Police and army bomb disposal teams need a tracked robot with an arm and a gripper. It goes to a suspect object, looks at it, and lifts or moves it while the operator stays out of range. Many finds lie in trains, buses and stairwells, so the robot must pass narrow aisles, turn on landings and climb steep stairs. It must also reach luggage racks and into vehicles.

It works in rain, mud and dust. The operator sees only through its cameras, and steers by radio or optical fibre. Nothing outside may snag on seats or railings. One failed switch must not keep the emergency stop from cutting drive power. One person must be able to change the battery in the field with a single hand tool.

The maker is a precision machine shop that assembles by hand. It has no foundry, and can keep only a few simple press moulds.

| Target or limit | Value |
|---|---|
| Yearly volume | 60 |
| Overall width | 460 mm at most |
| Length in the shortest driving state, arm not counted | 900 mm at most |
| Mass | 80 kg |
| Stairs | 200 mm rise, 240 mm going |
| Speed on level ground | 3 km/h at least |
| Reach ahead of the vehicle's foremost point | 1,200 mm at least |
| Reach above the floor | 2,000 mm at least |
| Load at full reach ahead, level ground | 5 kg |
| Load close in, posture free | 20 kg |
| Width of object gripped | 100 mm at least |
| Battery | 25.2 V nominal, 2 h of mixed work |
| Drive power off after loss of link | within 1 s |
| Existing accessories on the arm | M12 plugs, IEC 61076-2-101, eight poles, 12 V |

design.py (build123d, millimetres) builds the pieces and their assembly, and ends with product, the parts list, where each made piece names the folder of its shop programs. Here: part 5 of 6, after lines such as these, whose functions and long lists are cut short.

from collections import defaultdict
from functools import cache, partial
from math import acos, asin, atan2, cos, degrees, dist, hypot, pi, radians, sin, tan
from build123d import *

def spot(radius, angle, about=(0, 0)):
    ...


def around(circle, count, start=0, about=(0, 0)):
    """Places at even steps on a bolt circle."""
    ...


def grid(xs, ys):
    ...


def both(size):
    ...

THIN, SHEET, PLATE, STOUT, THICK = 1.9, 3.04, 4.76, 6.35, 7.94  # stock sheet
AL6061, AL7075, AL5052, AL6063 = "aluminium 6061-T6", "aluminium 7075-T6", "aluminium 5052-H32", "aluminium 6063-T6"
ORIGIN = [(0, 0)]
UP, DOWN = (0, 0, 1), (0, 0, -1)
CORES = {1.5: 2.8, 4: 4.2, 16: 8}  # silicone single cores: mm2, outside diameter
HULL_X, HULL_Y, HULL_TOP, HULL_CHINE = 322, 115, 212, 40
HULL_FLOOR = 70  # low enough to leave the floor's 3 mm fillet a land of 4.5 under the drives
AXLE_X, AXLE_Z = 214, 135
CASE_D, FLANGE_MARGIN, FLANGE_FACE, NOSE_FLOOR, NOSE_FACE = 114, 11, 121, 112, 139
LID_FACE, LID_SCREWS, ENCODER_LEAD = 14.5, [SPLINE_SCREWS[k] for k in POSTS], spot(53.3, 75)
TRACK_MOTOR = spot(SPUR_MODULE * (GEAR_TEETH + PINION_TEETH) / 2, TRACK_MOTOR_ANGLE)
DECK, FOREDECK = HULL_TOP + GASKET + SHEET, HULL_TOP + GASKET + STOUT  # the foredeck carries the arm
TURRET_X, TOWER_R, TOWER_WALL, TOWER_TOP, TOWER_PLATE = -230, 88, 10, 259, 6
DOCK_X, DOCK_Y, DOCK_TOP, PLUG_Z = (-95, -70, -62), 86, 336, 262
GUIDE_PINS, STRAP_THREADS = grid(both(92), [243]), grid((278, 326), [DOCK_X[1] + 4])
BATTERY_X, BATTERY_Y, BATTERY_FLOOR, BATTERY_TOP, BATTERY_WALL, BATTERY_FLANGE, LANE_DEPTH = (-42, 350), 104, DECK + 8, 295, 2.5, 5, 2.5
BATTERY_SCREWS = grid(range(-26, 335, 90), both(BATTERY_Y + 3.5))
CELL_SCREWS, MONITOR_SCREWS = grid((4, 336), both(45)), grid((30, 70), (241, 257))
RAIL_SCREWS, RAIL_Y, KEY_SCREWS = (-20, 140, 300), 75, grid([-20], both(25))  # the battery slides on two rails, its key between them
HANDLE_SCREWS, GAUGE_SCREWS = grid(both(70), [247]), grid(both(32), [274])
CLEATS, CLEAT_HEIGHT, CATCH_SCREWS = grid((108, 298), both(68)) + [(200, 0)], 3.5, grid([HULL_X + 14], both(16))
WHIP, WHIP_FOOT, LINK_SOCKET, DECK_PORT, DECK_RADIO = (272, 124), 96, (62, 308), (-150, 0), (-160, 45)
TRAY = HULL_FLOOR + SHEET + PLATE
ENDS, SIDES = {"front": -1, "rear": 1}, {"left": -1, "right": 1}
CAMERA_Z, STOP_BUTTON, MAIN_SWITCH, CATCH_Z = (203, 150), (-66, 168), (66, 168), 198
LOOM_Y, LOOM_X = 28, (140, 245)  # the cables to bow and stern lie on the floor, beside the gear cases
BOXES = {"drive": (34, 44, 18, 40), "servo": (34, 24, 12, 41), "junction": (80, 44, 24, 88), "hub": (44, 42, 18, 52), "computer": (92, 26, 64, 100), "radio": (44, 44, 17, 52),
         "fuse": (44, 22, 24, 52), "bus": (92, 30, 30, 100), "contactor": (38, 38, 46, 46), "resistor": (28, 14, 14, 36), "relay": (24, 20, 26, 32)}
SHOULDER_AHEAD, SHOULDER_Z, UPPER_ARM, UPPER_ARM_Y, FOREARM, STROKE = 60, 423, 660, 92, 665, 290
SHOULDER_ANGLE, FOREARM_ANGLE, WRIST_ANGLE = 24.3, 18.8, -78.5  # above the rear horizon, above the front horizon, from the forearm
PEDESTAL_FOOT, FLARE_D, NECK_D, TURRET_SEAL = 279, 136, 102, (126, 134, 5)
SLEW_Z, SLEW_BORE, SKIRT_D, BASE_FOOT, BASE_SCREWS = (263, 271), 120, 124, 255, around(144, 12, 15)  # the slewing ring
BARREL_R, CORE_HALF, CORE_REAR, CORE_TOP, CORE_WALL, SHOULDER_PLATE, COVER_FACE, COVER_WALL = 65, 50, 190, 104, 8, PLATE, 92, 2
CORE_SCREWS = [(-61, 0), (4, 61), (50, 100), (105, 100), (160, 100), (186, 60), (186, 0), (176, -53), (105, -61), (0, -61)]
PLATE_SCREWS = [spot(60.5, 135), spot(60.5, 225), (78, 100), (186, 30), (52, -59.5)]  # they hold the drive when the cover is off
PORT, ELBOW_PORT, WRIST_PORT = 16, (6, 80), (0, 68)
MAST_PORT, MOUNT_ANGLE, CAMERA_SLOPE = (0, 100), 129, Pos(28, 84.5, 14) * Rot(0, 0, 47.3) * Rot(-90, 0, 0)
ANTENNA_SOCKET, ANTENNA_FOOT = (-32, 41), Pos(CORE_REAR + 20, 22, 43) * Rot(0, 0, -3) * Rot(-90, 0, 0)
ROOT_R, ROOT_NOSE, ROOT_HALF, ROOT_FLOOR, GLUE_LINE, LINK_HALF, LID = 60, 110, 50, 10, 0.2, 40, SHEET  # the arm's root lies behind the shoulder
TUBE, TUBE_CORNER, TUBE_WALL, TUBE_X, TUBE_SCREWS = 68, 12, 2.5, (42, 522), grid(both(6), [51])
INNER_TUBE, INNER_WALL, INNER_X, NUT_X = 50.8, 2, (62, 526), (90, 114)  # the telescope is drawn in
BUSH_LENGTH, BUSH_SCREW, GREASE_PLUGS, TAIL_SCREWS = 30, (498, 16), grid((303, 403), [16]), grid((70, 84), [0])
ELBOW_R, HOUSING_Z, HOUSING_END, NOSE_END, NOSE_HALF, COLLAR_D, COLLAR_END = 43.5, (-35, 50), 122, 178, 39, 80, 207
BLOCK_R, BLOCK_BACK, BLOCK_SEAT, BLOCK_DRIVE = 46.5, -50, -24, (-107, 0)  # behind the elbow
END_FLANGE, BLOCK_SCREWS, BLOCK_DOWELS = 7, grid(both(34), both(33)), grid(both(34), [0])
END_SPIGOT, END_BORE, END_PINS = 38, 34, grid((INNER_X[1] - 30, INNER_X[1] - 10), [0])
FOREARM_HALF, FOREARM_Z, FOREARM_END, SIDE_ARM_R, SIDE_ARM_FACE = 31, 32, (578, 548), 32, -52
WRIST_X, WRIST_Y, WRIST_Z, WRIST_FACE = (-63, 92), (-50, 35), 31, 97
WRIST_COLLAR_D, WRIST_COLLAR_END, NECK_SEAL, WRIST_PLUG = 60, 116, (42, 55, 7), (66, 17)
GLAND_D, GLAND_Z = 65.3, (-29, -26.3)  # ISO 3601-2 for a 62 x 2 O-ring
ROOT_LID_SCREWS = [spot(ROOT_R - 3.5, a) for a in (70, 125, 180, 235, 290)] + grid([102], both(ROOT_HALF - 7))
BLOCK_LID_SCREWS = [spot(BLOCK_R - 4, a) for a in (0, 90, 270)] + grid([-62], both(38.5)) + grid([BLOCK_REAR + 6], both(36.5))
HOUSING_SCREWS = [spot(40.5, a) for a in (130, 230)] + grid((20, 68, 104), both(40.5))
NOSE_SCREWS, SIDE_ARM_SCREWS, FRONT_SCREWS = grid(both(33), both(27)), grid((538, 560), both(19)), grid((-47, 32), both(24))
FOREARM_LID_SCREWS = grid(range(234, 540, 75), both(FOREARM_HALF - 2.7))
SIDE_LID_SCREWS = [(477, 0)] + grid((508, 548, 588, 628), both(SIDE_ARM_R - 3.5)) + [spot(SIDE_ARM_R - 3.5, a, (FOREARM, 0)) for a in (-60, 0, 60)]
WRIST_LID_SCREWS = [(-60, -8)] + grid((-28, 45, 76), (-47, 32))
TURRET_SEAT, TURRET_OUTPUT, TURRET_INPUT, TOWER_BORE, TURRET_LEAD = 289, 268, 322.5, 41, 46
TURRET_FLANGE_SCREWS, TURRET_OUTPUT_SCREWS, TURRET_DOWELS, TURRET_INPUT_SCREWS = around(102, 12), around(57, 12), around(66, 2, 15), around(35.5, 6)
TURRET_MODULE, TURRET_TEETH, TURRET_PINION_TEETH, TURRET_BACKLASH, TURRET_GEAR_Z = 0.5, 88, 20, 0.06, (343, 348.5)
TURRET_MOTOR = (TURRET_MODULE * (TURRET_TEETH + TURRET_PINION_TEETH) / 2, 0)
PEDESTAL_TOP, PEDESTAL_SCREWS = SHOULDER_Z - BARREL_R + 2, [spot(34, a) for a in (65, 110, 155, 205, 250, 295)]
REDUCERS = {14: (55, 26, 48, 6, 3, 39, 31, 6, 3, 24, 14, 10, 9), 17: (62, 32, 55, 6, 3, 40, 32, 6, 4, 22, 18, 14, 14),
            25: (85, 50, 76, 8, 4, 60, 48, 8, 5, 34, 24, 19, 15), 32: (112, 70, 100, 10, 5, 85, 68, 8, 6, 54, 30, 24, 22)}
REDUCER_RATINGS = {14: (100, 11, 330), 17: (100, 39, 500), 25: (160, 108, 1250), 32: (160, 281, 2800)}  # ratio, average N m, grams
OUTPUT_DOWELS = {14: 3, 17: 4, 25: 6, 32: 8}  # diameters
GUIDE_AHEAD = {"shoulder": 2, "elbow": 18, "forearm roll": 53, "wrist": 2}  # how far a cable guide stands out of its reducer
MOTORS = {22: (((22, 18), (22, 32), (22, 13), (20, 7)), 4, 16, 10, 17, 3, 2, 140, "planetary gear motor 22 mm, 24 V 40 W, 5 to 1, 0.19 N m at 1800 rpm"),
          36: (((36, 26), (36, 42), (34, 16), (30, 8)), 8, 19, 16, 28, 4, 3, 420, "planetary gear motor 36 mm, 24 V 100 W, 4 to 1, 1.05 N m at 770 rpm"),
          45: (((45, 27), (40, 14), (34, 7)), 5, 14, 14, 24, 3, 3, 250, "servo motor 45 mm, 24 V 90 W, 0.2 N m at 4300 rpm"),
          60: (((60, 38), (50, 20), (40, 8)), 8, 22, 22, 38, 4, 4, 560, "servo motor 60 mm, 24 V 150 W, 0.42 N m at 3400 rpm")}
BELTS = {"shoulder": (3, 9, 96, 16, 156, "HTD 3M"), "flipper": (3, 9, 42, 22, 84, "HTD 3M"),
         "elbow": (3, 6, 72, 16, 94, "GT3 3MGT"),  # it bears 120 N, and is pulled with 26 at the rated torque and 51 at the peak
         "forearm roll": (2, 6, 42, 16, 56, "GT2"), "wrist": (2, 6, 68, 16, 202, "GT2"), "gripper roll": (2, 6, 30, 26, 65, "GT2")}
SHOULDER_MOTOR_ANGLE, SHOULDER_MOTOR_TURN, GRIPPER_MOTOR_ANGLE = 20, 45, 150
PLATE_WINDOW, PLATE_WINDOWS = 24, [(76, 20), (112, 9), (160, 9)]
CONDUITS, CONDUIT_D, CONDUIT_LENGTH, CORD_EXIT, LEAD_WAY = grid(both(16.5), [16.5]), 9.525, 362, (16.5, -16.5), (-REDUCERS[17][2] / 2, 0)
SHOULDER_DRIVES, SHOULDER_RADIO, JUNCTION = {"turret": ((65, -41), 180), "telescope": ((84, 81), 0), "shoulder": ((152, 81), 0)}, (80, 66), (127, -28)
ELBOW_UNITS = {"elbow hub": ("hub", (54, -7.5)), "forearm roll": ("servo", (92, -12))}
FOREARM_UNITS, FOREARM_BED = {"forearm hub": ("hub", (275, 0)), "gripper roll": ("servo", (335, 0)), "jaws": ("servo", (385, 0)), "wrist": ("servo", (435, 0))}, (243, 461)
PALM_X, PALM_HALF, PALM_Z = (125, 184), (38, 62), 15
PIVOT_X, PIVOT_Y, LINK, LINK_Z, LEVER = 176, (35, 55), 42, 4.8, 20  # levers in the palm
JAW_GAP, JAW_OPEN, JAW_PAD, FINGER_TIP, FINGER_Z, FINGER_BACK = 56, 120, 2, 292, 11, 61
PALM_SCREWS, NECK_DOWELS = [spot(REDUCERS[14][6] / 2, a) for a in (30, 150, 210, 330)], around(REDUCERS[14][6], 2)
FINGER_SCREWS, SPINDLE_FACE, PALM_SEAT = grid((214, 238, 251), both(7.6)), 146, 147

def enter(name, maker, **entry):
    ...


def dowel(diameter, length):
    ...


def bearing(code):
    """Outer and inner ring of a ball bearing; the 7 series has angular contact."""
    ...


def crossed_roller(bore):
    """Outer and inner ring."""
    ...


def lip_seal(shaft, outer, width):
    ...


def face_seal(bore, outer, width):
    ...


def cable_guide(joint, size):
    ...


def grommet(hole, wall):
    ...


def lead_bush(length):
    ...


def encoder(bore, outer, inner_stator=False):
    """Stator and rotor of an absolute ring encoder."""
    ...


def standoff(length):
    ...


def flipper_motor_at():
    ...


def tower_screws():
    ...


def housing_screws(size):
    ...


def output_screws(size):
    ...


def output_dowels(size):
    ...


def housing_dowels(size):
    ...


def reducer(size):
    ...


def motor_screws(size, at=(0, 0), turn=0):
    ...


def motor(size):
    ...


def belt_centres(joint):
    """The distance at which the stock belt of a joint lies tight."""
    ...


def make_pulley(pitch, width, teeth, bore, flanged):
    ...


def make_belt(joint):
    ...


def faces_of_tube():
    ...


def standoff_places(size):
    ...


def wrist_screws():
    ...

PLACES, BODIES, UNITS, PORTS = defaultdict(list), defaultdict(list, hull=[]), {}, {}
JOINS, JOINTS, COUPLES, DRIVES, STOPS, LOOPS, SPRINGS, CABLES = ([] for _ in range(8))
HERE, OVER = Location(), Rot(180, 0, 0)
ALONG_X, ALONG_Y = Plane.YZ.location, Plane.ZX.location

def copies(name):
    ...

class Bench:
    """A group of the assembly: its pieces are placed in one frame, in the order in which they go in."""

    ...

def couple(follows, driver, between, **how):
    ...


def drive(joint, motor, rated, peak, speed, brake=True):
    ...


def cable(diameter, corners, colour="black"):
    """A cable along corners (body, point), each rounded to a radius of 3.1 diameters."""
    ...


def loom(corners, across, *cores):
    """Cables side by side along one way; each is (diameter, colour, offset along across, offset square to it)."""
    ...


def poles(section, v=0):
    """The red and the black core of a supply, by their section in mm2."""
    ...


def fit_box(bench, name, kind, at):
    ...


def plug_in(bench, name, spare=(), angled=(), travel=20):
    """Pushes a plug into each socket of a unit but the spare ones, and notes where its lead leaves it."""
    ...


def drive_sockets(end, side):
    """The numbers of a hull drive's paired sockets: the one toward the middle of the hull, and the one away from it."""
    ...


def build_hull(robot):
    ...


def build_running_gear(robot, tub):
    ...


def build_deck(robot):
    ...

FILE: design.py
def build_battery(robot):
    pack, floor = Bench("battery", HERE, "hull"), BATTERY_FLOOR + SHEET
    case, ends = pack.put("Battery case"), pack.view(ALONG_X)
    ends.step([ends.place("Guide socket", Pos(*at, BATTERY_X[0]), press=case) for at in GUIDE_PINS], DOWN)
    ends.step([ends.place(piece, Pos(0, 0, BATTERY_X[1])) for piece in ("Battery handle", "Charge gauge")])
    ends.screws("Button", 5, 10, HANDLE_SCREWS, BATTERY_X[1] - BATTERY_WALL, DOWN)
    ends.screws("Button", 2.5, 8, GAUGE_SCREWS, BATTERY_X[1] + 4)
    face = pack.view(Pos(BATTERY_X[0], 0, PLUG_Z) * Rot(0, 0, 180) * ALONG_X)
    face.put("Battery plug", Pos(0, 0, -7), DOWN, 40)
    face.screws("Button", 3, 10, grid(both(26), [0]), 0)
    pack.put("Battery monitor", Plane.XZ.offset(BATTERY_Y - BATTERY_WALL).location, DOWN)
    pack.view(Plane.XZ.location).screws("Button", 3, 8, MONITOR_SCREWS, BATTERY_Y)
    for at in [Pos(x, y, BATTERY_TOP - 2.5) for x, y in CLEATS] + [Pos(133, side * BATTERY_Y, 241) * Rot(-90 * side, 0, 0) for side in both(1)]:
        pack.view(at).put("Cleat")
        pack.view(at).screws("Sunk", 2.5, 6, grid(both(11), [0]), CLEAT_HEIGHT)
    base = Bench("cells", HERE, "hull")
    base.put("Battery base", Pos(0, 0, BATTERY_FLOOR))
    base.put("Battery catch", come=DOWN)
    base.screws("Button", 4, 8, CATCH_SCREWS, floor)
    base.put("Battery key", Pos(0, 0, BATTERY_FLOOR - PLATE), DOWN)
    base.screws("Button", 4, 8, KEY_SCREWS, BATTERY_FLOOR - PLATE, DOWN)
    base.put("Cell pack", Pos(0, 0, floor))
    base.screws("Button", 5, 10, CELL_SCREWS, BATTERY_FLOOR, DOWN)
    pack.add(base, DOWN)
    pack.screws("Button", 3, 8, BATTERY_SCREWS, floor + BATTERY_FLANGE)
    robot.add(pack, (1, 0, 0), 420)
    robot.view(ALONG_X).screws("Cap", 5, 14, [(0, CATCH_Z)], HULL_X + 6)
    robot.put("Whip antenna", Pos(*WHIP, 300), travel=15)


def fit_reducer(bench, joint, size, fixed, moving, come=UP, clock=0):
    """A reducer with its back on the bench's z = 0 and its output turned by clock; its input follows the joint."""
    seats = zip(reducer(size), (HERE, Rot(0, 0, clock), HERE), (fixed, moving, f"{joint} input"))
    parts = bench.step([bench.place(*each) for each in seats], come)
    if joint in GUIDE_AHEAD:
        bench.put(cable_guide(joint, size), body=moving, glue=parts[1])
    bench.joint(f"{joint} input", fixed)
    couple(f"{joint} input", joint, (parts[2], parts[1]), ratio=-REDUCER_RATINGS[size][0], unit=True)
    return parts


def fit_motor(bench, joint, size, wall, head="Cap"):
    """A motor under the bench's z = 0, screwed through a wall above it."""
    parts = bench.unit(motor(size), (bench.body, f"{joint} rotor"), come=DOWN)
    size_of_thread = MOTORS[size][6]
    bench.screws(head, size_of_thread, 2 * round((wall + 1.5 * size_of_thread) / 2), motor_screws(size), wall)
    bench.joint(f"{joint} rotor", bench.body)
    return parts


def fit_belt(bench, joint, input_d, motor_size, shafts, angle=0, clock=0, stub=0, kind=None):
    """Pulleys and belt on the stub of a reducer's input; the motor lies at an angle from the bench's x, and its flat at another."""
    kind = kind or joint
    pitch, width, large, small, teeth, profile = BELTS[kind]
    name, low, pulleys = "Elbow pulley" if kind == "elbow" else "Pulley", Pos(0, 0, -stub), []
    seats = ((large, input_d, HERE, "input"), (small, MOTORS[motor_size][1], Pos(*spot(belt_centres(kind), angle)) * Rot(0, 0, clock), "rotor"))
    for (count, bore, at, body), shaft in zip(seats, shafts):
        piece = enter(f"{name} {count}T bore {bore}", partial(make_pulley, pitch, width, count, bore, count == small), material=AL6061, finish="aluminium",
                      bought=f"timing pulley {profile}, {count} teeth, {width} mm belt, bore {bore} with flat", grams=round(1 + width * (pitch * count) ** 2 / 6000))
        pulleys.append(bench.place(piece, low * at, f"{joint} {body}", glue=shaft))
    piece = enter(f"Belt {pitch * teeth}", partial(make_belt, kind), bought=f"timing belt {profile}, {width} wide, endless, {pitch * teeth} long, {teeth} teeth",
                  material="rubber", finish="black rubber", grams=round(teeth * pitch**2 * width / 1500, 1), flexible=True)
    belt = bench.place(piece, low * Rot(0, 0, angle))
    couple(f"{joint} rotor", f"{joint} input", pulleys[::-1], belt=belt)
    # The belt is hooked between the small pulley's flanges and slid onto the large one, with the motor set in
    return [{"put": [copy], "from": bench.way(DOWN), "travel": 60} for copy in pulleys] + [{"put": [belt], "in_place": "wound"}]


def fit_unit_belt(bench, joint, size, *motor_and_place):
    return fit_belt(bench, joint, REDUCERS[size][-3], *motor_and_place, stub=REDUCERS[size][-1])


def fit_cap(bench, at):
    bench.view(at).put("Accessory socket")
    bench.view(at).put("Port cap")
    bench.view(at).screws("Cap", 3, 8, around(44, 2), 2)


def fit_roll_drive(bench, joint, size, plate, parts, wall, post, cable_hole=0):
    """Gear motor, plate and belt behind a roll reducer."""
    face = -wall - post - SHEET
    carrier = Bench(f"{joint} motor", bench.frame * Pos(0, 0, face), bench.body)
    plate_copy = carrier.put(plate)
    if cable_hole:
        carrier.put(grommet(cable_hole, SHEET))
    engine = fit_motor(carrier.view(Pos(belt_centres(joint), 0)), joint, 22, SHEET)
    large, small, belt = fit_unit_belt(bench, joint, size, 22, (parts[2], engine[1]))
    carrier.step(small["put"])
    bench.steps.append(large)
    bench.step([bench.place(standoff(post), Pos(x, y, -wall) * OVER) for x, y in standoff_places(size)], DOWN)
    bench.add(carrier, DOWN)
    bench.steps.append(belt)
    bench.screws("Cap", 3, 8, standoff_places(size), face, DOWN)
    return engine, plate_copy, face

def build_turret(robot, frame):
    turret = Bench("turret", frame, "turret")
    upright = turret.view(frame.inverse() * Pos(TURRET_X, 0))
    core = turret.put("Shoulder core")

    foot = Bench("pedestal", upright.frame, "turret")
    foot.put("Pedestal")
    mount = foot.view(Pos(*TURRET_MOTOR, PEDESTAL_TOP) * Rot(0, 180, 0))
    engine = fit_motor(mount, "turret", 45, 5, "Sunk")
    pinion = mount.put("Turret pinion", body="turret rotor", glue=engine[1])
    upright.add(foot, DOWN)
    upright.screws("Cap", 5, 12, PEDESTAL_SCREWS, PEDESTAL_TOP - 5, DOWN, travel=100, grade="12.9")  # tightened to 7 N m
    geared = Bench("turret reducer", upright.frame, "turret input")
    parts = geared.unit([f"Turret reducer {part}" for part in ("housing", "output", "input")], ("turret", "hull", "turret input"), Pos(0, 0, TURRET_SEAT) * OVER)
    gear = geared.put("Turret gear")
    geared.screws("Cap", 3, 30, TURRET_INPUT_SCREWS, TURRET_GEAR_Z[1])
    upright.add(geared, DOWN)
    ring = Bench("tower plate", upright.frame, "hull")
    plate, hub = ring.put("Tower plate"), upright.place("Slewing hub")
    ring.unit(crossed_roller(SLEW_BORE), ("hull", "turret"), Pos(0, 0, SLEW_Z[0]), DOWN, press=(plate, hub))
    ring.put(face_seal(*TURRET_SEAL), Pos(0, 0, PEDESTAL_FOOT - 4), press=plate)
    upright.add(ring, DOWN)
    upright.step([hub], DOWN)
    upright.screws("Cap", 4, 20, TURRET_FLANGE_SCREWS, TURRET_SEAT - 13, DOWN, travel=50)
    under = Bench("turret base", upright.frame, "hull")
    base = under.put("Turret base")
    under.put(lead_bush(2.5), Pos(TURRET_LEAD, 0, BASE_FOOT), DOWN, press=base)
    under.dowels(5, 14, TURRET_DOWELS[:1], TURRET_OUTPUT - 8, base)
    under.diamond_pins(5, 14, 6, TURRET_DOWELS[1:], TURRET_OUTPUT, base, centred_at=TURRET_DOWELS[0])
    upright.unit(encoder(80, 112, inner_stator=True), ("hull", "turret"), Pos(0, 0, SLEW_Z[0]), DOWN, glue=(base, hub))
    upright.add(under, DOWN)
    upright.screws("Cap", 4, 18, TURRET_OUTPUT_SCREWS, BASE_FOOT, DOWN, "hull")
    upright.screws("Cap", 4, 12, BASE_SCREWS, BASE_FOOT, DOWN, "hull")
    upright.put("Turret cable guide", come=DOWN, body="hull", glue=base)
    upright.joint("turret", "hull", (0, 0, TURRET_SEAT), range=[-160, 160])
    upright.joint("turret input", "turret", (0, 0, TURRET_SEAT))
    couple("turret input", "turret", (parts[2], parts[0]), ratio=160, unit=True)
    couple("turret rotor", "turret input", (pinion, gear), ratio=TURRET_TEETH / TURRET_PINION_TEETH)
    drive("turret", engine, 80, 160, 30)
    robot.add(turret, travel=20)
    robot.then((-250, 0, 100))
    robot.screws("Sunk", 5, 16, tower_screws(), TOWER_TOP + TOWER_PLATE)

    side = robot.view(frame, "turret")
    lugs = side.view(Rot(0, 0, MOUNT_ANGLE))
    lugs.put("Accessory mount", come=(1, 0, 0))
    lugs.view(ALONG_X).screws("Cap", 4, 14, grid([0], (-17, -33)), BARREL_R + 6, travel=40)
    lugs.screws("Button", 5, 6, grid([BARREL_R + 11], both(15.5)), -12)
    side.view(CAMERA_SLOPE).put("Shoulder camera")
    side.view(CAMERA_SLOPE).screws("Cap", 3, 8, grid([0], both(18)), 4)
    fit_cap(side, Pos(MAST_PORT[1], CORE_TOP) * Rot(-90, 0, 0))
    side.put("Antenna bracket", come=(1, 0, 0))
    side.view(ALONG_X).screws("Cap", 4, 12, grid([13], (16, 26)), CORE_REAR + 5)
    side.put("Antenna socket", Pos(CORE_REAR, *ANTENNA_SOCKET) * Rot(0, 90, 0), (1, 0, 0))
    side.view(ANTENNA_FOOT).put("Rod antenna")
    return core


def build_shoulder(robot, frame, core):
    unit, outside = Bench("shoulder drive", frame, "turret"), CORE_HALF + SHOULDER_PLATE
    unit.put("Shoulder plate", Pos(0, 0, CORE_HALF))
    unit.step([unit.place(grommet(PLATE_WINDOW, SHOULDER_PLATE), Pos(*at, CORE_HALF)) for at in PLATE_WINDOWS])
    back = unit.view(Pos(0, 0, CORE_HALF) * OVER)
    parts = fit_reducer(back, "shoulder", 32, "turret", "upper arm", clock=-SHOULDER_ANGLE)
    unit.screws("Cap", 5, 12, housing_screws(32), outside, grade="12.9")  # tightened to 9 N m
    motor_at = Pos(*spot(belt_centres("shoulder"), SHOULDER_MOTOR_ANGLE), CORE_HALF) * Rot(0, 0, SHOULDER_MOTOR_TURN)
    engine = fit_motor(unit.view(motor_at), "shoulder", 60, SHOULDER_PLATE)
    unit.steps += fit_unit_belt(back, "shoulder", 32, 60, (parts[2], engine[1]), -SHOULDER_MOTOR_ANGLE, -SHOULDER_MOTOR_TURN)
    for name, (at, turn) in SHOULDER_DRIVES.items():
        fit_box(unit, name, "servo", Pos(*at, outside) * Rot(0, 0, turn))
    fit_box(unit, "junction", "junction", Pos(*JUNCTION, CORE_HALF - BOXES["junction"][2]))
    fit_box(unit, "arm radio", "radio", Pos(*SHOULDER_RADIO, CORE_HALF) * OVER * Rot(0, 0, 90))
    plug_in(unit, "arm radio")
    side = robot.view(frame, "turret")
    side.add(unit)
    side.screws("Sunk", 3, 10, PLATE_SCREWS, outside)
    plug_in(side, "junction")
    for name in SHOULDER_DRIVES:
        plug_in(side, name, spare=["onward"], angled=["supply", "motor"])
    side.put("Shoulder cover")
    side.screws("Cap", 4, 14, CORE_SCREWS, outside + 3)
    output = side.view(Pos(0, 0, CORE_HALF - REDUCERS[32][1] - 2) * Rot(0, 0, SHOULDER_ANGLE) * OVER, "upper arm")
    pinned_hub = Bench("shoulder hub", output.frame, output.body)
    hub = pinned_hub.put("Shoulder hub")
    pinned_hub.diamond_pins(OUTPUT_DOWELS[32], 45, 8, output_dowels(32), 0, hub, DOWN)
    output.add(pinned_hub, travel=150)
    side.unit(encoder(85, 112), ("turret", "upper arm"), Pos(0, 0, -29), DOWN, glue=(core, hub))
    side.put(lip_seal(85, 112, 8), Pos(0, 0, 1 - CORE_HALF), DOWN, press=core)
    back.joint("upper arm", "turret", name="shoulder", range=[SHOULDER_ANGLE - 225, SHOULDER_ANGLE - 10])
    drive("shoulder", engine, 250, 370, 15)


def build_upper_arm(robot, frame):
    tube = Bench("telescope", frame, "upper arm")
    line = tube.view(Pos(TUBE_X[0], 0) * ALONG_X)
    block, spindle = line.put("Screw block"), line.place("Lead screw", body="lead screw")
    for z, come in ((17, DOWN), (29, UP)):
        line.unit(bearing("7000"), ("upper arm", "lead screw"), Pos(0, 0, z), come, press=(block, spindle))
    nut = line.place("Lead nut", body="slide")
    line.step([spindle, nut])
    line.put("Thin nut", Pos(0, 0, 12), DOWN, body="lead screw")
    engine = line.unit(("Telescope motor", "Telescope motor shaft"), ("upper arm", "lead screw"), come=DOWN)
    line.screws("Cap", 4, 10, grid(both(21), [0]), -4, DOWN)
    line.put("Nut plug", Pos(0, 0, -TUBE_X[0]), travel=380, body="slide")
    line.step([line.place("Cable conduit", Pos(*at), glue=block) for at in CONDUITS], travel=380)
    washer = line.put("End washer", Pos(0, 0, STROKE + 75), body="lead screw")
    line.screws("Button", 6, 12, ORIGIN, STROKE + 77, body="lead screw")  # locked with compound
    inner = Bench("inner tube", frame, "slide")
    end = inner.put("Tube end", ALONG_X, (1, 0, 0), glue=inner.put("Inner tube"))  # structural epoxy; the pins' holes are reamed through both
    for face in faces_of_tube():
        inner.view(face.location).dowels(6, 8, END_PINS, INNER_TUBE / 2 - 8.1, end)
    inner.view(ALONG_X).dowels(5, 12, BLOCK_DOWELS, INNER_X[1] + 0.5, end)
    wiper, _ = (inner.put(piece, Pos(x, 0) * ALONG_X, (-1, 0, 0), 500, "upper arm") for piece, x in (("Wiper", TUBE_X[1]), ("Mouth bush", TUBE_X[1] - BUSH_LENGTH)))
    inner.put("Tail bush", Pos(INNER_X[0], 0) * ALONG_X, (-1, 0, 0))
    tube.add(inner, (1, 0, 0), 400)
    for face in faces_of_tube():
        tube.view(face.location).screws("Cap", 3, 10, TAIL_SCREWS, TUBE / 2 - TUBE_WALL - 3.5, body="slide")

    shell = Bench("outer tube", frame, "upper arm")
    outer = shell.put("Outer tube", come=(1, 0, 0), glue=shell.put("Arm root"))  # structural epoxy, cured in a jig
    arm = robot.view(frame, "upper arm")
    arm.add(shell, DOWN)
    arm.screws("Cap", 6, 50, output_screws(32), LINK_HALF - ROOT_FLOOR, DOWN, travel=150, grade="12.9")  # 10 of thread, and 2 under the tips
    arm.add(tube, (1, 0, 0), 600)
    JOINS.append([wiper, outer, "glue"])
    for come in (UP, DOWN):
        arm.view(ALONG_Y).screws("Cap", 5, 25, TUBE_SCREWS, come[2] * 46, come)
    for flank in (arm.view(face.location) for face in faces_of_tube()):
        flank.screws("Button", 2.5, 8, [BUSH_SCREW], TUBE / 2)
        flank.screws("Button", 2.5, 4, GREASE_PLUGS, TUBE / 2)
    arm.put("Root lid", come=DOWN)
    arm.screws("Button", 3, 8, ROOT_LID_SCREWS, -LINK_HALF, DOWN)

    elbow, folded = Bench("elbow", frame * Pos(UPPER_ARM, 0), "slide"), SHOULDER_ANGLE + FOREARM_ANGLE
    housing, back = elbow.put("Elbow block"), elbow.view(Pos(0, 0, BLOCK_SEAT))
    fit_box(elbow, "elbow", "servo", Pos(*BLOCK_DRIVE, LINK_HALF - 7.5) * OVER * Rot(0, 0, 90))
    parts = fit_reducer(back, "elbow", 25, "slide", "elbow housing", clock=-folded)
    elbow.screws("Sunk", 4, 14, housing_screws(25), BLOCK_SEAT - 6, DOWN, travel=40)
    carrier = Bench("elbow motor", elbow.frame * Pos(-belt_centres("elbow"), 0, BLOCK_SEAT - 2) * OVER, "slide")
    carrier.put("Elbow motor plate")
    elbow_engine = fit_motor(carrier, "elbow", 45, SHEET, "Button")
    elbow.add(carrier, DOWN)
    elbow.view(Pos(-belt_centres("elbow"), 0)).screws("Button", 3, 8, grid(both(16), both(28.5)), BLOCK_SEAT - 2 - SHEET, DOWN, travel=40)
    elbow.steps += fit_unit_belt(back, "elbow", 25, 45, (parts[2], elbow_engine[1]), 180)
    output = elbow.view(Pos(0, 0, BLOCK_SEAT + REDUCERS[25][1] + 2) * Rot(0, 0, -folded), "elbow housing")
    pinned_hub = Bench("elbow hub", output.frame, output.body)
    hub = pinned_hub.put("Elbow hub")
    pinned_hub.diamond_pins(OUTPUT_DOWELS[25], 28, 7, output_dowels(25), 0, hub, DOWN)
    output.add(pinned_hub, travel=150)
    elbow.unit(encoder(60, 85), ("slide", "elbow housing"), Pos(0, 0, 27.5), glue=(housing, hub))
    elbow.put(lip_seal(60, 85, 7), Pos(0, 0, LINK_HALF) * OVER, press=housing)
    arm.add(elbow, (1, 0, 0))
    flange = arm.view(ALONG_X, "slide")
    for x, y in BLOCK_SCREWS:
        flange.screws("Cap", 5, 16, [(x, y)], INNER_X[1], DOWN)
        flange.then(flange.way((x, y, 0)))
    plug_in(arm, "elbow")
    closing = robot.view(elbow.frame, "slide")
    closing.put("Block lid", come=DOWN)
    closing.screws("Button", 3, 8, BLOCK_LID_SCREWS, BLOCK_BACK, DOWN)

    line.joint("slide", "upper arm", (0, 0, 400), kind="slide", name="telescope", range=[0, STROKE])
    line.joint("lead screw", "upper arm", (0, 0, 25))
    STOPS.extend([{"joint": "telescope", "at": 0, "between": [end, wiper]}, {"joint": "telescope", "at": STROKE, "between": [nut, washer]}])
    couple("lead screw", "telescope", (spindle, nut), ratio=-360 / 4, unit=True)
    drive("telescope", engine, 750, 1500, 40)  # 1.3 N m on a lead of 4 at 37 %
    back.joint("elbow housing", "slide", name="elbow", range=[folded - 270, folded - 20])
    drive("elbow", elbow_engine, 90, 175, 20)  # 0.2 N m by 4.5 by 160 at 63 %


def build_forearm(robot, frame):
    elbow = robot.view(frame, "elbow housing")
    elbow.put("Elbow housing", come=DOWN)
    elbow.screws("Cap", 5, 30, output_screws(25), HOUSING_Z[1] - 8, DOWN, travel=120)
    for name, (kind, at) in ELBOW_UNITS.items():
        fit_box(elbow, name, kind, Pos(*at, HOUSING_Z[1] - 8) * OVER * Rot(0, 0, 90))
    roll = Bench("forearm roll", frame * ALONG_X, "elbow housing")
    nose, back = roll.put("Roll nose"), roll.view(Pos(0, 0, 132))
    back.diamond_pins(3, 10, 5, housing_dowels(17), 0, nose)  # alone they would bear the peak of 54 N m at 200 MPa
    parts = fit_reducer(back, "forearm roll", 17, "elbow housing", "forearm")
    back.screws("Button", 3, 12, housing_screws(17)[::5], -6, DOWN)
    engine, _, _ = fit_roll_drive(back, "forearm roll", 17, "Forearm motor plate", parts, 6, 14, cable_hole=16)
    pinned_collar = Bench("collar", roll.frame, "forearm")
    collar = pinned_collar.put("Collar")
    pinned_collar.diamond_pins(OUTPUT_DOWELS[17], 12, 6, output_dowels(17), 166, collar, DOWN)
    pinned_collar.dowels(OUTPUT_DOWELS[17], 12, output_dowels(17), COLLAR_END - 6, collar)
    roll.unit(encoder(40, 62), ("elbow housing", "forearm"), Pos(0, 0, 165.5), glue=(nose, collar))
    roll.put(lip_seal(40, 62, 7), Pos(0, 0, NOSE_END) * OVER, press=nose)
    roll.put(face_seal(67, 78, 6), Pos(0, 0, NOSE_END - 4), press=nose)
    elbow.add(roll, (1, 0, 0), 120)
    elbow.view(ALONG_X).screws("Cap", 4, 30, NOSE_SCREWS, 145, travel=100)
    elbow.add(pinned_collar, (1, 0, 0), 80)
    plug_in(elbow, "elbow hub", spare=["way 2"])
    plug_in(elbow, "forearm roll", spare=["onward"])
    elbow.put("Elbow cover", come=DOWN)
    elbow.screws("Button", 2.5, 8, HOUSING_SCREWS, HOUSING_Z[0] - LID, DOWN)
    fit_cap(elbow, Pos(80, ELBOW_R, 6) * ALONG_Y)
    back.joint("forearm", "elbow housing", name="forearm roll", range=[-180, 180])
    drive("forearm roll", engine, 25, 54, 40)

    arm = robot.view(frame, "forearm")
    arm.put("Forearm", come=(1, 0, 0))
    arm.view(ALONG_X).screws("Cap", 4, 55, output_screws(17), COLLAR_END + 8)
    for name, (kind, at) in FOREARM_UNITS.items():
        fit_box(arm, name, kind, Pos(*at, 8 - FOREARM_Z))
        plug_in(arm, name, spare=["onward"])
    crank = Bench("side arm", frame, "forearm")
    side_arm = crank.put("Side arm")
    crank.put(lead_bush(4), Pos(FOREARM + LEAD_WAY[0], 0, -FOREARM_Z - 4), press=side_arm)
    crank.put("Slot bush", Pos(0, 0, -FOREARM_Z - 4), press=side_arm)
    pitch_axis, (first, second) = crank.view(Pos(FOREARM, 0, -FOREARM_Z)), housing_dowels(17)
    pitch_axis.dowels(3, 10, [first], -5, side_arm)
    pitch_axis.diamond_pins(3, 10, 5, [second], 0, side_arm, centred_at=first)
    engine = fit_motor(crank.view(Pos(FOREARM - belt_centres("wrist"), 0, -FOREARM_Z) * Rot(0, 180, 0)), "wrist", 45, 4, "Button")
    arm.add(crank, DOWN)
    arm.screws("Sunk", 4, 12, SIDE_ARM_SCREWS, -FOREARM_Z - 4, DOWN, travel=40)
    back = arm.view(Pos(FOREARM, 0, -FOREARM_Z))
    parts = fit_reducer(back, "wrist", 17, "forearm", "wrist", clock=WRIST_ANGLE)
    arm.screws("Cap", 3, 8, wrist_screws(), -FOREARM_Z - 4, DOWN, travel=40)
    arm.steps += fit_unit_belt(back, "wrist", 17, 45, (parts[2], engine[1]), 180, 180)
    arm.put("Side lid", come=DOWN)
    arm.screws("Sunk", 2.5, 8, SIDE_LID_SCREWS, SIDE_ARM_FACE - LID, DOWN)
    arm.put("Forearm lid", Pos(0, 0, FOREARM_Z - THIN))
    arm.screws("Button", 2.5, 6, FOREARM_LID_SCREWS, FOREARM_Z)
    back.joint("wrist", "forearm", range=[-100 - WRIST_ANGLE, 100 - WRIST_ANGLE])
    drive("wrist", engine, 35, 54, 40)
    return parts[0]


def build_wrist(robot, frame, pitch_reducer):
    wrist = robot.view(frame, "wrist")
    wrist.put("Wrist housing")
    wrist.screws("Button", 2.5, 4, [WRIST_PLUG], -WRIST_Z, DOWN)
    wrist.put("Wrist O-ring", Pos(0, 0, sum(GLAND_Z) / 2), body="forearm")
    sleeve_seat = wrist.put("Wrist sleeve", body="forearm", glue=pitch_reducer)
    cover = Bench("wrist lid", frame, "wrist")
    lid = cover.put("Wrist lid")
    cover.put("Wrist grommet", come=DOWN, glue=lid)
    cover.diamond_pins(OUTPUT_DOWELS[17], 12, 6, output_dowels(17), 2, lid, DOWN)
    wrist.unit(encoder(40, 62), ("forearm", "wrist"), Pos(0, 0, 1.5), glue=(sleeve_seat, lid))
    roll = Bench("gripper roll", frame * ALONG_X, "wrist")
    front = roll.put("Wrist front")
    back = roll.view(Pos(0, 0, WRIST_X[1] - REDUCERS[14][1]) * Rot(0, 0, GRIPPER_MOTOR_ANGLE))
    parts = fit_reducer(back, "gripper roll", 14, "wrist", "gripper", DOWN)
    roll.screws("Cap", 3, 10, around(REDUCERS[14][2], 6), WRIST_FACE, travel=40)
    roll.put(lip_seal(*NECK_SEAL), Pos(0, 0, WRIST_COLLAR_END) * OVER, press=front)
    engine, plate, face = fit_roll_drive(back, "gripper roll", 14, "Gripper motor plate", parts, 0, 15)
    sleeve_copy = back.put("Slip ring sleeve", Pos(0, 0, face + 33), body="gripper", press=parts[1])
    back.unit(("Slip ring stator", "Slip ring rotor"), ("wrist", "gripper"), Pos(0, 0, face), DOWN, glue=(plate, None), press=(None, sleeve_copy))
    wrist.add(roll, (1, 0, 0))
    wrist.view(ALONG_X).screws("Cap", 3, 10, FRONT_SCREWS, WRIST_FACE)
    wrist.add(cover)
    wrist.screws("Sunk", 4, 40, output_screws(17), WRIST_Z + LID)
    wrist.screws("Button", 2.5, 8, WRIST_LID_SCREWS, WRIST_Z + LID)
    fit_cap(wrist, Pos(68, WRIST_Y[1]) * ALONG_Y)
    back.joint("gripper", "wrist", name="gripper roll")
    drive("gripper roll", engine, 10, 25, 90)


def build_gripper(robot, frame):
    hand = Bench("palm", frame, "gripper")
    palm, line = hand.put("Palm"), hand.view(Pos(SPINDLE_FACE, 0) * ALONG_X)
    engine = line.unit(("Jaw motor", "Jaw spindle"), ("gripper", "jaw spindle"), Rot(0, 0, 90), DOWN)
    line.screws("Cap", 2.5, 10, around(16, 2), 5, travel=60)
    hand_on = robot.view(frame, "gripper")
    neck = Bench("neck", frame * ALONG_X, "gripper")
    neck.diamond_pins(OUTPUT_DOWELS[14], 10, 5, NECK_DOWELS, 94, neck.put("Gripper neck"), DOWN)
    hand_on.add(neck, (1, 0, 0))
    hand_on.add(hand, (1, 0, 0), 120)
    hand_on.view(ALONG_X).screws("Cap", 3, 60, PALM_SCREWS, PALM_SEAT, travel=120)
    yoke = Bench("crosshead", frame * Pos(PIVOT_X, 0), "crosshead")
    yoke.put("Crosshead")
    nut = yoke.put("Jaw nut", Pos(-6, 0) * ALONG_X, (1, 0, 0))
    shut, wide = (degrees(asin((gap - JAW_GAP) / 2 / LINK)) for gap in (0, JAW_OPEN))
    for name, turn in (("left", HERE), ("right", OVER)):
        crank, guide, finger = (f"{name} {part}" for part in ("crank", "guide", "finger"))
        jaw = Bench(f"{name} jaw", frame * turn, finger)
        finger_copy = jaw.put("Finger")
        flank = jaw.view(Rot(-90, 0, 0))
        jaw.put("Jaw pad", come=(0, -1, 0), glue=finger_copy)
        flank.put("Finger plate", Pos(0, 0, FINGER_BACK))
        flank.screws("Button", 2.5, 6, FINGER_SCREWS, FINGER_BACK + THIN)
        links = [jaw.put(piece, Pos(PIVOT_X, y), (-1, 0, 0), body=body) for piece, y, body in zip(("Crank link", "Guide link"), PIVOT_Y, (crank, guide))]
        for y in PIVOT_Y:
            jaw.put(dowel(4, 22), Pos(PIVOT_X + LINK, y, -FINGER_Z), press=finger_copy)
        jaw.put(dowel(4, 16), Pos(PIVOT_X, PIVOT_Y[0] - LEVER, -8), body=crank, press=links[0])
        yoke.view(turn).add(jaw, (0, 1, 0), 60)
        limits = {"name": "jaws", "range": [shut, wide]} if name == "left" else {}
        jaw.joint(crank, "gripper", (PIVOT_X, PIVOT_Y[0], 0), **limits)
        jaw.joint(guide, "gripper", (PIVOT_X, PIVOT_Y[1], 0))
        jaw.joint(finger, crank, (PIVOT_X + LINK, PIVOT_Y[0], 0))
        LOOPS.append({"between": [guide, finger], "at": jaw.point(PIVOT_X + LINK, PIVOT_Y[1], 0), "axis": jaw.way(UP)})
        LOOPS.append({"between": ["crosshead", crank], "type": "slot", "at": jaw.point(PIVOT_X, PIVOT_Y[0] - LEVER, 0), "axis": jaw.way(UP), "along": jaw.way((0, 1, 0))})
    hand_on.add(yoke, (1, 0, 0), 60)
    hand_on.step([hand_on.place(dowel(4, 28), Pos(PIVOT_X, side * y, -14), press=palm) for y in PIVOT_Y for side in both(1)], travel=50)
    hand_on.put("Gripper camera", Pos(0, 0, -PALM_Z) * OVER, DOWN)
    hand_on.screws("Cap", 3, 8, grid([141], both(19.5)), -PALM_Z - 3, DOWN)
    yoke.joint("crosshead", "gripper", axis=(1, 0, 0), kind="slide")
    line.joint("jaw spindle", "gripper")
    couple("jaw spindle", "crosshead", (engine[1], nut), ratio=-360 / 1.5, unit=True)
    drive("jaws", engine, 16.8, 26, 17, brake=False)  # 1300 N on levers of 20: 26 N m at mid-stroke, 16.8 wide open, 300 N at each pad; the spindle locks itself


# ======== Cables
def out(unit, socket, reach):
    """A lead's way out of its plug, straight to its first corner."""
    return PORTS[unit, socket].via((0, 0, 0), (0, 0, reach))


def into(unit, socket, reach):
    return out(unit, socket, reach)[::-1]


def wire_battery(via):
    main, gauge_z = CORES[16], GAUGE_SCREWS[0][1]
    cable(main, via((12, 0, PLUG_Z), (-17, 0, PLUG_Z)), "red")
    cable(main, via((12, -40, 273), (-26, -40, 273), (-26, -94, 273), (0, -94, 273)))
    cable(main, via((0, -94, 258), (-26, -94, 258), (-26, -20, 258)))
    cable(3, via((50, -78, 273), (50, -87.5, 273)), "white")
    loom(via((100, -92, gauge_z), (337, -92, gauge_z), (337, 0, gauge_z), (BATTERY_X[1], 0, gauge_z)), UP, (1.5, "red", -1.5, 0), (1.5, "white", 0, 0),
               (1.5, "black", 1.5, 0))


def wire_hull(via):
    main, thin, floor, (switch_y, switch_z), (stop_y, stop_z) = CORES[16], CORES[1.5], HULL_FLOOR + SHEET + 3.1, MAIN_SWITCH, STOP_BUTTON
    along = lambda end, y: [(end * 86, y, TRAY + 5), *((end * x, y, floor) for x in (125, 272))]
    cable(main, via((-82, 11, PLUG_Z - 10), (-82, 11, 247), (-78, 12, 212)) + into("fuse", "in", 8), "red")
    cable(main, via((-82, -12, PLUG_Z - 10), (-82, -12, 244), (-78, -8, 209)) + into("bus", "minus", 13))
    cable(main, out("fuse", "out", 77) + into("contactor 1", "in", 35), "red")
    cable(main, out("contactor 1", "out", 24) + into("contactor 2", "in", 26), "red")
    cable(main, out("contactor 2", "out", 40) + into("bus", "plus", 22), "red")
    cable(thin, out("contactor 2", "in tab", 5) + via((-54, -32, 148)) + into("relay", "in", 5), "red")
    cable(thin, out("relay", "out", 17) + via((-51, -54, 135)) + into("resistor", "in", 5), "red")
    cable(thin, out("resistor", "out", 8) + via((-83, -25, 130), (-84, -25, 149)) + into("contactor 2", "out tab", 6), "red")
    cable(3, out("fuse", "side way", 9) + via((18, 50, 127), (69, 60, 118), (86, LOOM_Y + 2, 96), *along(1, LOOM_Y + 2), (284, 36, 105), (284, switch_y, 135),
                (284, switch_y, switch_z - 10)), "red")
    cable(3, out("board", "supply", 31) + via((87, 28, 108), (86, LOOM_Y - 2, 93), *along(1, LOOM_Y - 2), (294, 30, 105), (294, switch_y, 135),
                (294, switch_y, switch_z - 10)), "red")
    cable(3, out("bus", "return", 21) + via((75, 65, 202)) + PORTS["board", "supply"].via((0, 5, 31), (0, 5, 0)))
    cable(4, out("board", "coil 1", 22) + via((70, 28, 201), (-18, 33, 171)) + into("contactor 1", "coil", 7))
    cable(4, out("board", "coil 2", 22) + via((71, -29, 203), (-10, -37, 171)) + into("contactor 2", "coil", 5))
    cable(3, out("board", "relay", 22) + via((56, -33, 204), (11, -43, 163)) + into("relay", "coil", 3))
    cable(4, out("board", "stop", 23) + via((86, -LOOM_Y - 2, 163), *along(1, -LOOM_Y - 2), (288, -34, 105), (288, stop_y, 135),
                (288, stop_y, stop_z - 10)), "yellow")
    roof = HULL_TOP - PLATE - 3.1  # from the stern's stop button on to the bow's, under the deck
    cable(4, via((288, stop_y, stop_z + 10), (288, stop_y, roof), (-288, stop_y, roof), (-288, stop_y, stop_z + 10)), "yellow")
    cable(3, out("board", "12 V", 31) + via((90, 37, 188), (59, 18, 196)) + into("computer", "12 V", 46))
    cable(3, out("board", "link", 19) + via((75, -39, 186), (52, -20, 203)) + into("computer", "link", 7))
    cable(3, out("computer", "video 2", 13) + via((-63, 33, 144), (-86, LOOM_Y, 106), *along(-1, LOOM_Y), (-300, 0, 115), (-300, 0, CAMERA_Z[0] - 8),
                (-HULL_X, 0, CAMERA_Z[0] - 8)), "blue")
    cable(3, out("computer", "video 1", 6) + via((60, -35, 205), (86, 2 - LOOM_Y, 174), *along(1, 2 - LOOM_Y), (300, 0, 110), (300, 0, CAMERA_Z[1] - 8),
                (HULL_X, 0, CAMERA_Z[1] - 8)), "blue")
    cable(3, out("computer", "network 3", 9) + via((-63, -7, 192), (-136, -1, 209), (-145, 21, 251)) + into("deck radio", "data", 9), "blue")
    cable(3, out("computer", "network 1", 7) + via((-74, 19, 210), (-82, 20, 230), (-80, 62, 262), (-88, 62, 285), (-88, 62, 300)), "blue")
    cable(2.5, out("deck radio", "aerial", 12) + via((-152, 28, 249), (-138, 5, 209), (-43, 26, 203), (81, 43, 195), (213, 51, 200), (WHIP[0], 54, 203),
                (WHIP[0], WHIP_FOOT - 9, 203), (WHIP[0], WHIP_FOOT + 2, DECK + 2.6), (*WHIP, DECK + 2.6), (*WHIP, 290)))
    loom(out("bus", "way 1", 9) + via((-9, -28, 138)) + into("front left track", "supply 2", 13), (1, 0, 0), *poles(4))
    loom(out("bus", "way 2", 10) + via((26, -47, 148)) + into("rear left track", "supply 1", 9), (1, 0, 0), *poles(4))
    loom(out("bus", "way 4", 10) + via((26, 47, 148)) + into("rear right track", "supply 2", 9), (1, 0, 0), *poles(4))
    loom(out("bus", "way 5", 8) + via((-7, 29, 138)) + into("front right track", "supply 1", 13), (1, 0, 0), *poles(4))
    (track_x, _), (lift_x, lift_z), (lead_x, lead_z) = ((AXLE_X - x, AXLE_Z + y) for x, y in (TRACK_MOTOR, flipper_motor_at(), ENCODER_LEAD))
    for side, y in SIDES.items():
        fore, aft = (f"CAN {k}" for k in drive_sockets("rear", side))
        row = [f"rear {side} track", f"rear {side} flipper", f"front {side} flipper", f"front {side} track"]
        cable(3, out("computer", f"CAN {side}", 14) + via((50, y * 57, 152)) + into(row[0], aft, 3), "blue")
        for this, after in zip(row, row[1:]):
            cable(3, out(this, fore, 10) + into(after, aft, 10), "blue")
        for end, x in ENDS.items():
            track, flipper = f"{end} {side} track", f"{end} {side} flipper"
            inner, outer = (f"supply {k}" for k in drive_sockets(end, side))
            loom(out(track, inner, 14) + into(flipper, outer, 14), (0, 1, 0), *poles(4))
            cable(9, out(track, "motor", 37) + via((x * (track_x - 21), y * 92, TRAY + 75)), "orange")
            cable(6, out(flipper, "motor", 58) + via((x * (lift_x - 18), y * 97, lift_z)), "orange")
            cable(2, via((x * lead_x, y * (NOSE_FLOOR + 1.5), lead_z), (x * lead_x, y * 90, lead_z), (x * 165, y * 82, 198)) + into(flipper, "encoder", 97), "grey")


def coil(start, pitch, half, corners):
    """A coiled cord along x, as the corners of the square that it fills."""
    return [(start + pitch * k / 4, *spot(half * 2**0.5, 135 + 90 * k)) for k in corners]

def wire_arm(robot):
    hull, turret, arm = robot.via, robot.view(SHOULDER_AT, "turret").via, robot.view(UPPER_ARM_AT, "upper arm").via
    slide, elbow = robot.view(UPPER_ARM_AT * Pos(UPPER_ARM, 0), "slide").via, robot.view(FOREARM_AT, "elbow housing").via
    forearm, wrist, gripper = (robot.view(frame, body).via for frame, body in ((FOREARM_AT, "forearm"), (WRIST_AT, "wrist"), (GRIPPER_AT, "gripper")))
    slope, antenna = (robot.view(SHOULDER_AT * place, "turret").via for place in (CAMERA_SLOPE, ANTENNA_FOOT))
    across_arm, across_forearm = (robot.view(frame).way((0, 1, 0)) for frame in (UPPER_ARM_AT, FOREARM_AT))

    def trunk(y):
        """From the deck's port up through the turret and into the shoulder's core."""
        return hull((-150, y, 238), (TURRET_X, y, 238)) + turret((SHOULDER_AHEAD, -110, -y), (56, -76, -y), (58, -36, -y))

    loom(out("bus", "way 3", 5) + hull((-22, -8, 158), (-150, 4, 212)) + trunk(4) + turret((64, -12, 4), (71, 22, 53), (70, 2, 77), (79, -19, 83))
         + into("junction", "supply", 11), (0, 1, 0), *poles(4))
    cable(4, out("computer", "network 2", 12) + hull((-90, -10, 202), (-150, -3, 212)) + trunk(-3) + turret((71, -1, 34), (78, 18, 53), (79, -2, 88))
          + into("junction", "data 1", 16), "blue")
    cable(2, hull((TURRET_X + TURRET_LEAD, 0, SLEW_Z[0]), (TURRET_X + TURRET_LEAD, 0, 245)) + trunk(-7)[1:]
          + turret((72, 12, 48), (73, 13, 56), (60, -10, 76)) + into("turret", "encoder", 7), "grey")
    cable(5.5, out("junction", "way 1", 15) + turret((112, -12, 77)) + into("turret", "supply", 38))
    cable(5.5, out("junction", "way 3", 16) + turret((75, 51, 85)) + into("telescope", "supply", 5))
    cable(5.5, out("junction", "way 4", 16) + turret((143, 51, 80)) + into("shoulder", "supply", 3))
    cable(5, out("turret", "motor", 9) + turret((96, 1, 65), (111, 9, 56), (87, -2, 0), (87, -15, 0)), "orange")
    cable(6, out("shoulder", "motor", 9) + turret((159, 12, 61), (151, 18, -39), (136, 50, -31), (136, 50, -16)), "orange")
    cable(2, turret((56, 0, -26.5), (70, 0, -26.5), (162, 9, 53), (164, 25, 61)) + into("shoulder", "encoder", 9), "grey")
    cable(4, out("junction", "data 5", 15) + turret((158, 4, 66), (153, 11, 48), (117, 21, 25)) + into("arm radio", "data", 17), "blue")
    cable(4, slope((0, 0, 0), (0, 0, -42)) + turret((107, 18, 45), (114, 0, 69)) + into("junction", "data 2", 10), "blue")
    cable(4, turret((MAST_PORT[1], CORE_TOP - 5.5, 0), (MAST_PORT[1], 95, 0), (104, 37, 27), (119, 0, 66)) + into("junction", "data 3", 16), "blue")
    cable(2.5, out("arm radio", "aerial", 8) + turret((96, 37, 14), (168, -19, 24), (176, *ANTENNA_SOCKET), (CORE_REAR - CORE_WALL, *ANTENNA_SOCKET)))
    cable(4, turret((CORE_REAR + 17, -20, ANTENNA_SOCKET[1])) + antenna((0, 0, -24), (0, 0, -10)))
    cable(5, out("telescope", "motor", 7) + turret((76, 53, 78), (1, 6, 79)) + arm((-6, 0, 50), (-6, 0, 16)), "orange")

    # Two coiled cords, the data's inside the supply's, which the telescope draws out to half their length
    data_way, supply_way = CONDUITS
    under = BLOCK_BACK + LID + 3.5
    cable(6.2, out("junction", "way 2", 14) + turret((92, -32, 86), (5, -5, 84))
          + arm((6, 8, 35), (32, *supply_way), (418, *supply_way), *coil(427, 6.4, 20, range(22))) + slide((-189, *CORD_EXIT), (-112, *CORD_EXIT))
          + into("elbow", "supply", 9))
    cable(4, out("junction", "data 4", 7) + turret((126, -9, 85), (-4, -1, 86))
          + arm((3, -9, 42), (32, *data_way), (415, *data_way), *coil(419, 5, 13.5, range(1, 38)))
          + slide((-184, 13, -10), (-160, 5, -6), (-120, -2, -14), (-80, -3, under), (1, 5, under), (1, 5, 30)) + elbow((-12, 10, 23))
          + into("elbow hub", "data 1", 25), "blue")
    cable(5, out("elbow", "motor", 12) + slide((-89, -12, -12)), "orange")
    cable(1.5, slide((-42.5, 0, 30), (-51, 0, 25.7), (-76, -10, 23), (-82, -12, 22), (-102, -13, 10)) + into("elbow", "encoder", 3), "grey")
    loom(out("elbow", "onward", 42) + slide((-94, -12, under), (1, -2, under), (1, -2, 30)) + elbow((23, 11, 6))
         + into("elbow hub", "supply", 10), across_arm, *poles(1.5), (2.5, "blue", 0, 2.3))
    cable(4, out("elbow hub", "way 1", 17) + into("forearm roll", "supply", 14))
    cable(4, out("forearm roll", "motor", 24) + elbow((26, 4, -5), (25, 25.6, 0), (39, 25.6, 0)), "orange")
    cable(1.5, elbow((165.5, *LEAD_WAY), (123, *LEAD_WAY), (114, -30.5, 0), (111, -30.5, 0)) + into("forearm roll", "encoder", 3), "grey")
    cable(2.5, elbow((ELBOW_PORT[1], ELBOW_R - 5.5, 12.5), (ELBOW_PORT[1], 32, 13), (66, 4, 11)) + into("elbow hub", "data 3", 8), "blue")
    loom(out("elbow hub", "way 3", 8) + elbow((106, -3, 1)) + forearm((154, -1, 2), (219, -1, 4)) + into("forearm hub", "supply", 12), across_forearm, *poles(1.5))
    cable(4, out("elbow hub", "data 2", 9) + elbow((79, -4, -2)) + forearm((133, -1, -3), (215, 2, 1)) + into("forearm hub", "data 1", 17), "blue")
    cable(5.5, out("forearm hub", "way 3", 21) + into("gripper roll", "supply", 20))
    cable(5.5, out("forearm hub", "way 2", 11) + forearm((299, -12, 22)) + into("jaws", "supply", 15))
    cable(5.5, out("forearm hub", "way 1", 11) + forearm((297, -6, 26), (318, -5, 25)) + into("wrist", "supply", 15))
    cable(5, out("wrist", "motor", 21) + forearm((FOREARM - belt_centres("wrist") - 20, 0, 4)), "orange")
    cable(1.5, forearm((FOREARM + LEAD_WAY[0], 0, 1.5), (FOREARM + LEAD_WAY[0], 0, -40), (543, 0, -40), (543, 0, 27), (485, -6, 19))
          + into("wrist", "encoder", 3), "grey")
    cable(3, out("gripper roll", "motor", 7) + forearm((375, 5, 15), (536, 1.6, 23), (536, 1.6, -49), (FOREARM, 1, -49))
          + wrist((-3, -4, 12), (30, 2, 12), (46, 0, 2)), "orange")
    cable(3, out("jaws", "motor", 8) + forearm((456, -13, 15), (536, -1.6, 23), (536, -1.6, -49), (FOREARM - 1, -2, -49))
          + wrist((2, 0, 19), (34, -2, 19), (34, -21, 18.5)), "orange")
    cable(2.5, out("forearm hub", "data 3", 7) + forearm((422, 5, 28), (501, -4, 28), (538, -4.4, 23), (538, -4.4, -49), (FOREARM + 1, -5, -49))
          + wrist((2, 3, 16), (30, -2, 14), (46, -2, 2)), "blue")
    cable(2.5, out("forearm hub", "data 2", 7) + forearm((390, 18, 28), (538, 4.4, 23), (538, 4.4, -49), (FOREARM + 1, 4, -49))
          + wrist((0, 2, 21), (34, 2, 20), (36, 26.5, 15), (60, 27, 15), (63, 28.2, 3.5)), "blue")
    cable(2, gripper((88, 0, 1), (SPINDLE_FACE - 48, 0, 1)), "orange")
    cable(1.2, gripper((88, 0, -2), (92, 0, -3), (99, 0, -12.8), (133, 0, -12.8), (135.5, 0, -PALM_Z)), "blue")


def link_frame(origin, angle, side):
    """x at an angle above the rear horizon, z toward +y or -y."""
    return Plane(origin, (cos(radians(angle)), 0, sin(radians(angle))), (0, side, 0)).location


SHOULDER_AT = link_frame((TURRET_X - SHOULDER_AHEAD, 0, SHOULDER_Z), 0, -1)
UPPER_ARM_AT = SHOULDER_AT * Rot(0, 0, SHOULDER_ANGLE) * Pos(0, 0, -UPPER_ARM_Y)
FOREARM_AT = link_frame((UPPER_ARM_AT * Pos(UPPER_ARM, 0, UPPER_ARM_Y)).position, 180 - FOREARM_ANGLE, 1)
WRIST_AT = FOREARM_AT * Pos(FOREARM, 0) * Rot(0, 0, WRIST_ANGLE)
GRIPPER_AT = WRIST_AT * Rot(-90, 0, 0)


def assemble_robot():
    robot = Bench("robot", HERE, "hull")
    build_running_gear(robot, build_hull(robot))
    build_deck(robot)
    build_battery(robot)
    build_shoulder(robot, SHOULDER_AT, build_turret(robot, SHOULDER_AT))
    build_upper_arm(robot, UPPER_ARM_AT)
    build_wrist(robot, WRIST_AT, build_forearm(robot, FOREARM_AT))
    build_gripper(robot, GRIPPER_AT)
    wire_battery(robot.via)
    wire_hull(robot.via)
    wire_arm(robot)
    return robot.steps


if __name__ == "__main__":
    order = assemble_robot()
    assembly = Compound(children=[
        *copies("Hull tub"),  # Hull tub
        *copies("Hull side"),  # Hull side
        *copies("Hull rim"),  # Hull rim
        *copies("Catch nut"),  # Catch nut
        *copies("Drive camera"),  # Drive camera
        *copies("Cap screw M4x10"),  # Cap screw M4x10
        *copies("Stop button"),  # Stop button
        *copies("Switch nut"),  # Switch nut
        *copies("Main switch"),  # Main switch
        *copies("Tray"),  # Tray
        *copies("Contactor"),  # Contactor
        *copies("Cap screw M3x6"),  # Cap screw M3x6
        *copies("Precharge resistor"),  # Precharge resistor
        *copies("Precharge relay"),  # Precharge relay
        *copies("Main fuse"),  # Main fuse
        *copies("Bus block"),  # Bus block
        *copies("Computer"),  # Computer
        *copies("Hull drive"),  # Hull drive
        *copies("Board bracket"),  # Board bracket
        *copies("Board spacer"),  # Board spacer
        *copies("Power board"),  # Power board
        *copies("Cap screw M3x10"),  # Cap screw M3x10
        *copies("Button screw M4x8"),  # Button screw M4x8
        *copies("Gear tube"),  # Gear tube
        *copies("Pin 5x14"),  # Pin 5x14
        *copies("Diamond pin 5x14"),  # Diamond pin 5x14
        *copies("Pivot shaft"),  # Pivot shaft
        *copies("Crossed roller 50 outer ring"),  # Crossed roller 50 outer ring
        *copies("Crossed roller 50 inner ring"),  # Crossed roller 50 inner ring
        *copies("Corner housing"),  # Corner housing
        *copies("Sunk screw M5x16"),  # Sunk screw M5x16
        *copies("Pin 5x12"),  # Pin 5x12
        *copies("Seal sleeve"),  # Seal sleeve
        *copies("Lip seal 55"),  # Lip seal 55
        *copies("Clutch plate"),  # Clutch plate
        *copies("Clutch lining"),  # Clutch lining
        *copies("Pivot hub"),  # Pivot hub
        *copies("Clutch disc spring"),  # Clutch disc spring
        *copies("Shaft nut M45"),  # Shaft nut M45
        *copies("Encoder 90 stator"),  # Encoder 90 stator
        *copies("Encoder 90 rotor"),  # Encoder 90 rotor
        *copies("Lip seal 90"),  # Lip seal 90
        *copies("Diamond pin 6x14"),  # Diamond pin 6x14
        *copies("Flexspline"),  # Flexspline
        *copies("Cap screw M6x14"),  # Cap screw M6x14
        *copies("Circular spline"),  # Circular spline
        *copies("Gear cap"),  # Gear cap
        *copies("Input shaft"),  # Input shaft
        *copies("Bearing 6805 outer ring"),  # Bearing 6805 outer ring
        *copies("Bearing 6805 inner ring"),  # Bearing 6805 inner ring
        *copies("Wave generator"),  # Wave generator
        *copies("Pulley shim"),  # Pulley shim
        *copies("Motor 36"),  # Motor 36
        *copies("Motor 36 shaft"),  # Motor 36 shaft
        *copies("Button screw M3x8"),  # Button screw M3x8
        *copies("Cap screw M5x30"),  # Cap screw M5x30
        *copies("Pulley 42T bore 25"),  # Pulley 42T bore 25
        *copies("Pulley 22T bore 8"),  # Pulley 22T bore 8
        *copies("Belt 252"),  # Belt 252
        *copies("Corner lid"),  # Corner lid
        *copies("Track motor"),  # Track motor
        *copies("Track motor shaft"),  # Track motor shaft
        *copies("Sunk screw M5x14"),  # Sunk screw M5x14
        *copies("Cap screw M5x50"),  # Cap screw M5x50
        *copies("Drive shaft"),  # Drive shaft
        *copies("Bearing 6804 outer ring"),  # Bearing 6804 outer ring
        *copies("Bearing 6804 inner ring"),  # Bearing 6804 inner ring
        *copies("Gear shim"),  # Gear shim
        *copies("Key 6x20"),  # Key 6x20
        *copies("Drive gear"),  # Drive gear
        *copies("Circlip"),  # Circlip
        *copies("Drive pinion"),  # Drive pinion
        *copies("Button screw M5x12"),  # Button screw M5x12
        *copies("Gear case"),  # Gear case
        *copies("Gear case seal"),  # Gear case seal
        *copies("Cable clip"),  # Cable clip
        *copies("Corner housing mirrored"),  # Corner housing mirrored
        *copies("Corner lid mirrored"),  # Corner lid mirrored
        *copies("Main plug"),  # Main plug
        *copies("Tab plug"),  # Tab plug
        *copies("Signal plug"),  # Signal plug
        *copies("Supply plug"),  # Supply plug
        *copies("Network plug"),  # Network plug
        *copies("Video plug"),  # Video plug
        *copies("Drive plug"),  # Drive plug
        *copies("Rocker"),  # Rocker
        *copies("Lower rail"),  # Lower rail
        *copies("Cap screw M4x20"),  # Cap screw M4x20
        *copies("Nut M4"),  # Nut M4
        *copies("Wheel axle"),  # Wheel axle
        *copies("Bearing 6001 outer ring"),  # Bearing 6001 outer ring
        *copies("Bearing 6001 inner ring"),  # Bearing 6001 inner ring
        *copies("Wheel"),  # Wheel
        *copies("Tyre"),  # Tyre
        *copies("Button screw M6x12"),  # Button screw M6x12
        *copies("Slider"),  # Slider
        *copies("Pin 5x16"),  # Pin 5x16
        *copies("Spring guide"),  # Spring guide
        *copies("Pivot pin"),  # Pivot pin
        *copies("Pivot cap"),  # Pivot cap
        *copies("Flipper arm"),  # Flipper arm
        *copies("Guide bush"),  # Guide bush
        *copies("Slide strip"),  # Slide strip
        *copies("Lip seal 25"),  # Lip seal 25
        *copies("Spring cover"),  # Spring cover
        *copies("Side strip"),  # Side strip
        *copies("Tension spring"),  # Tension spring
        *copies("Window plate"),  # Window plate
        *copies("Cap screw M2x6"),  # Cap screw M2x6
        *copies("Scraper"),  # Scraper
        *copies("Button screw M2.5x6"),  # Button screw M2.5x6
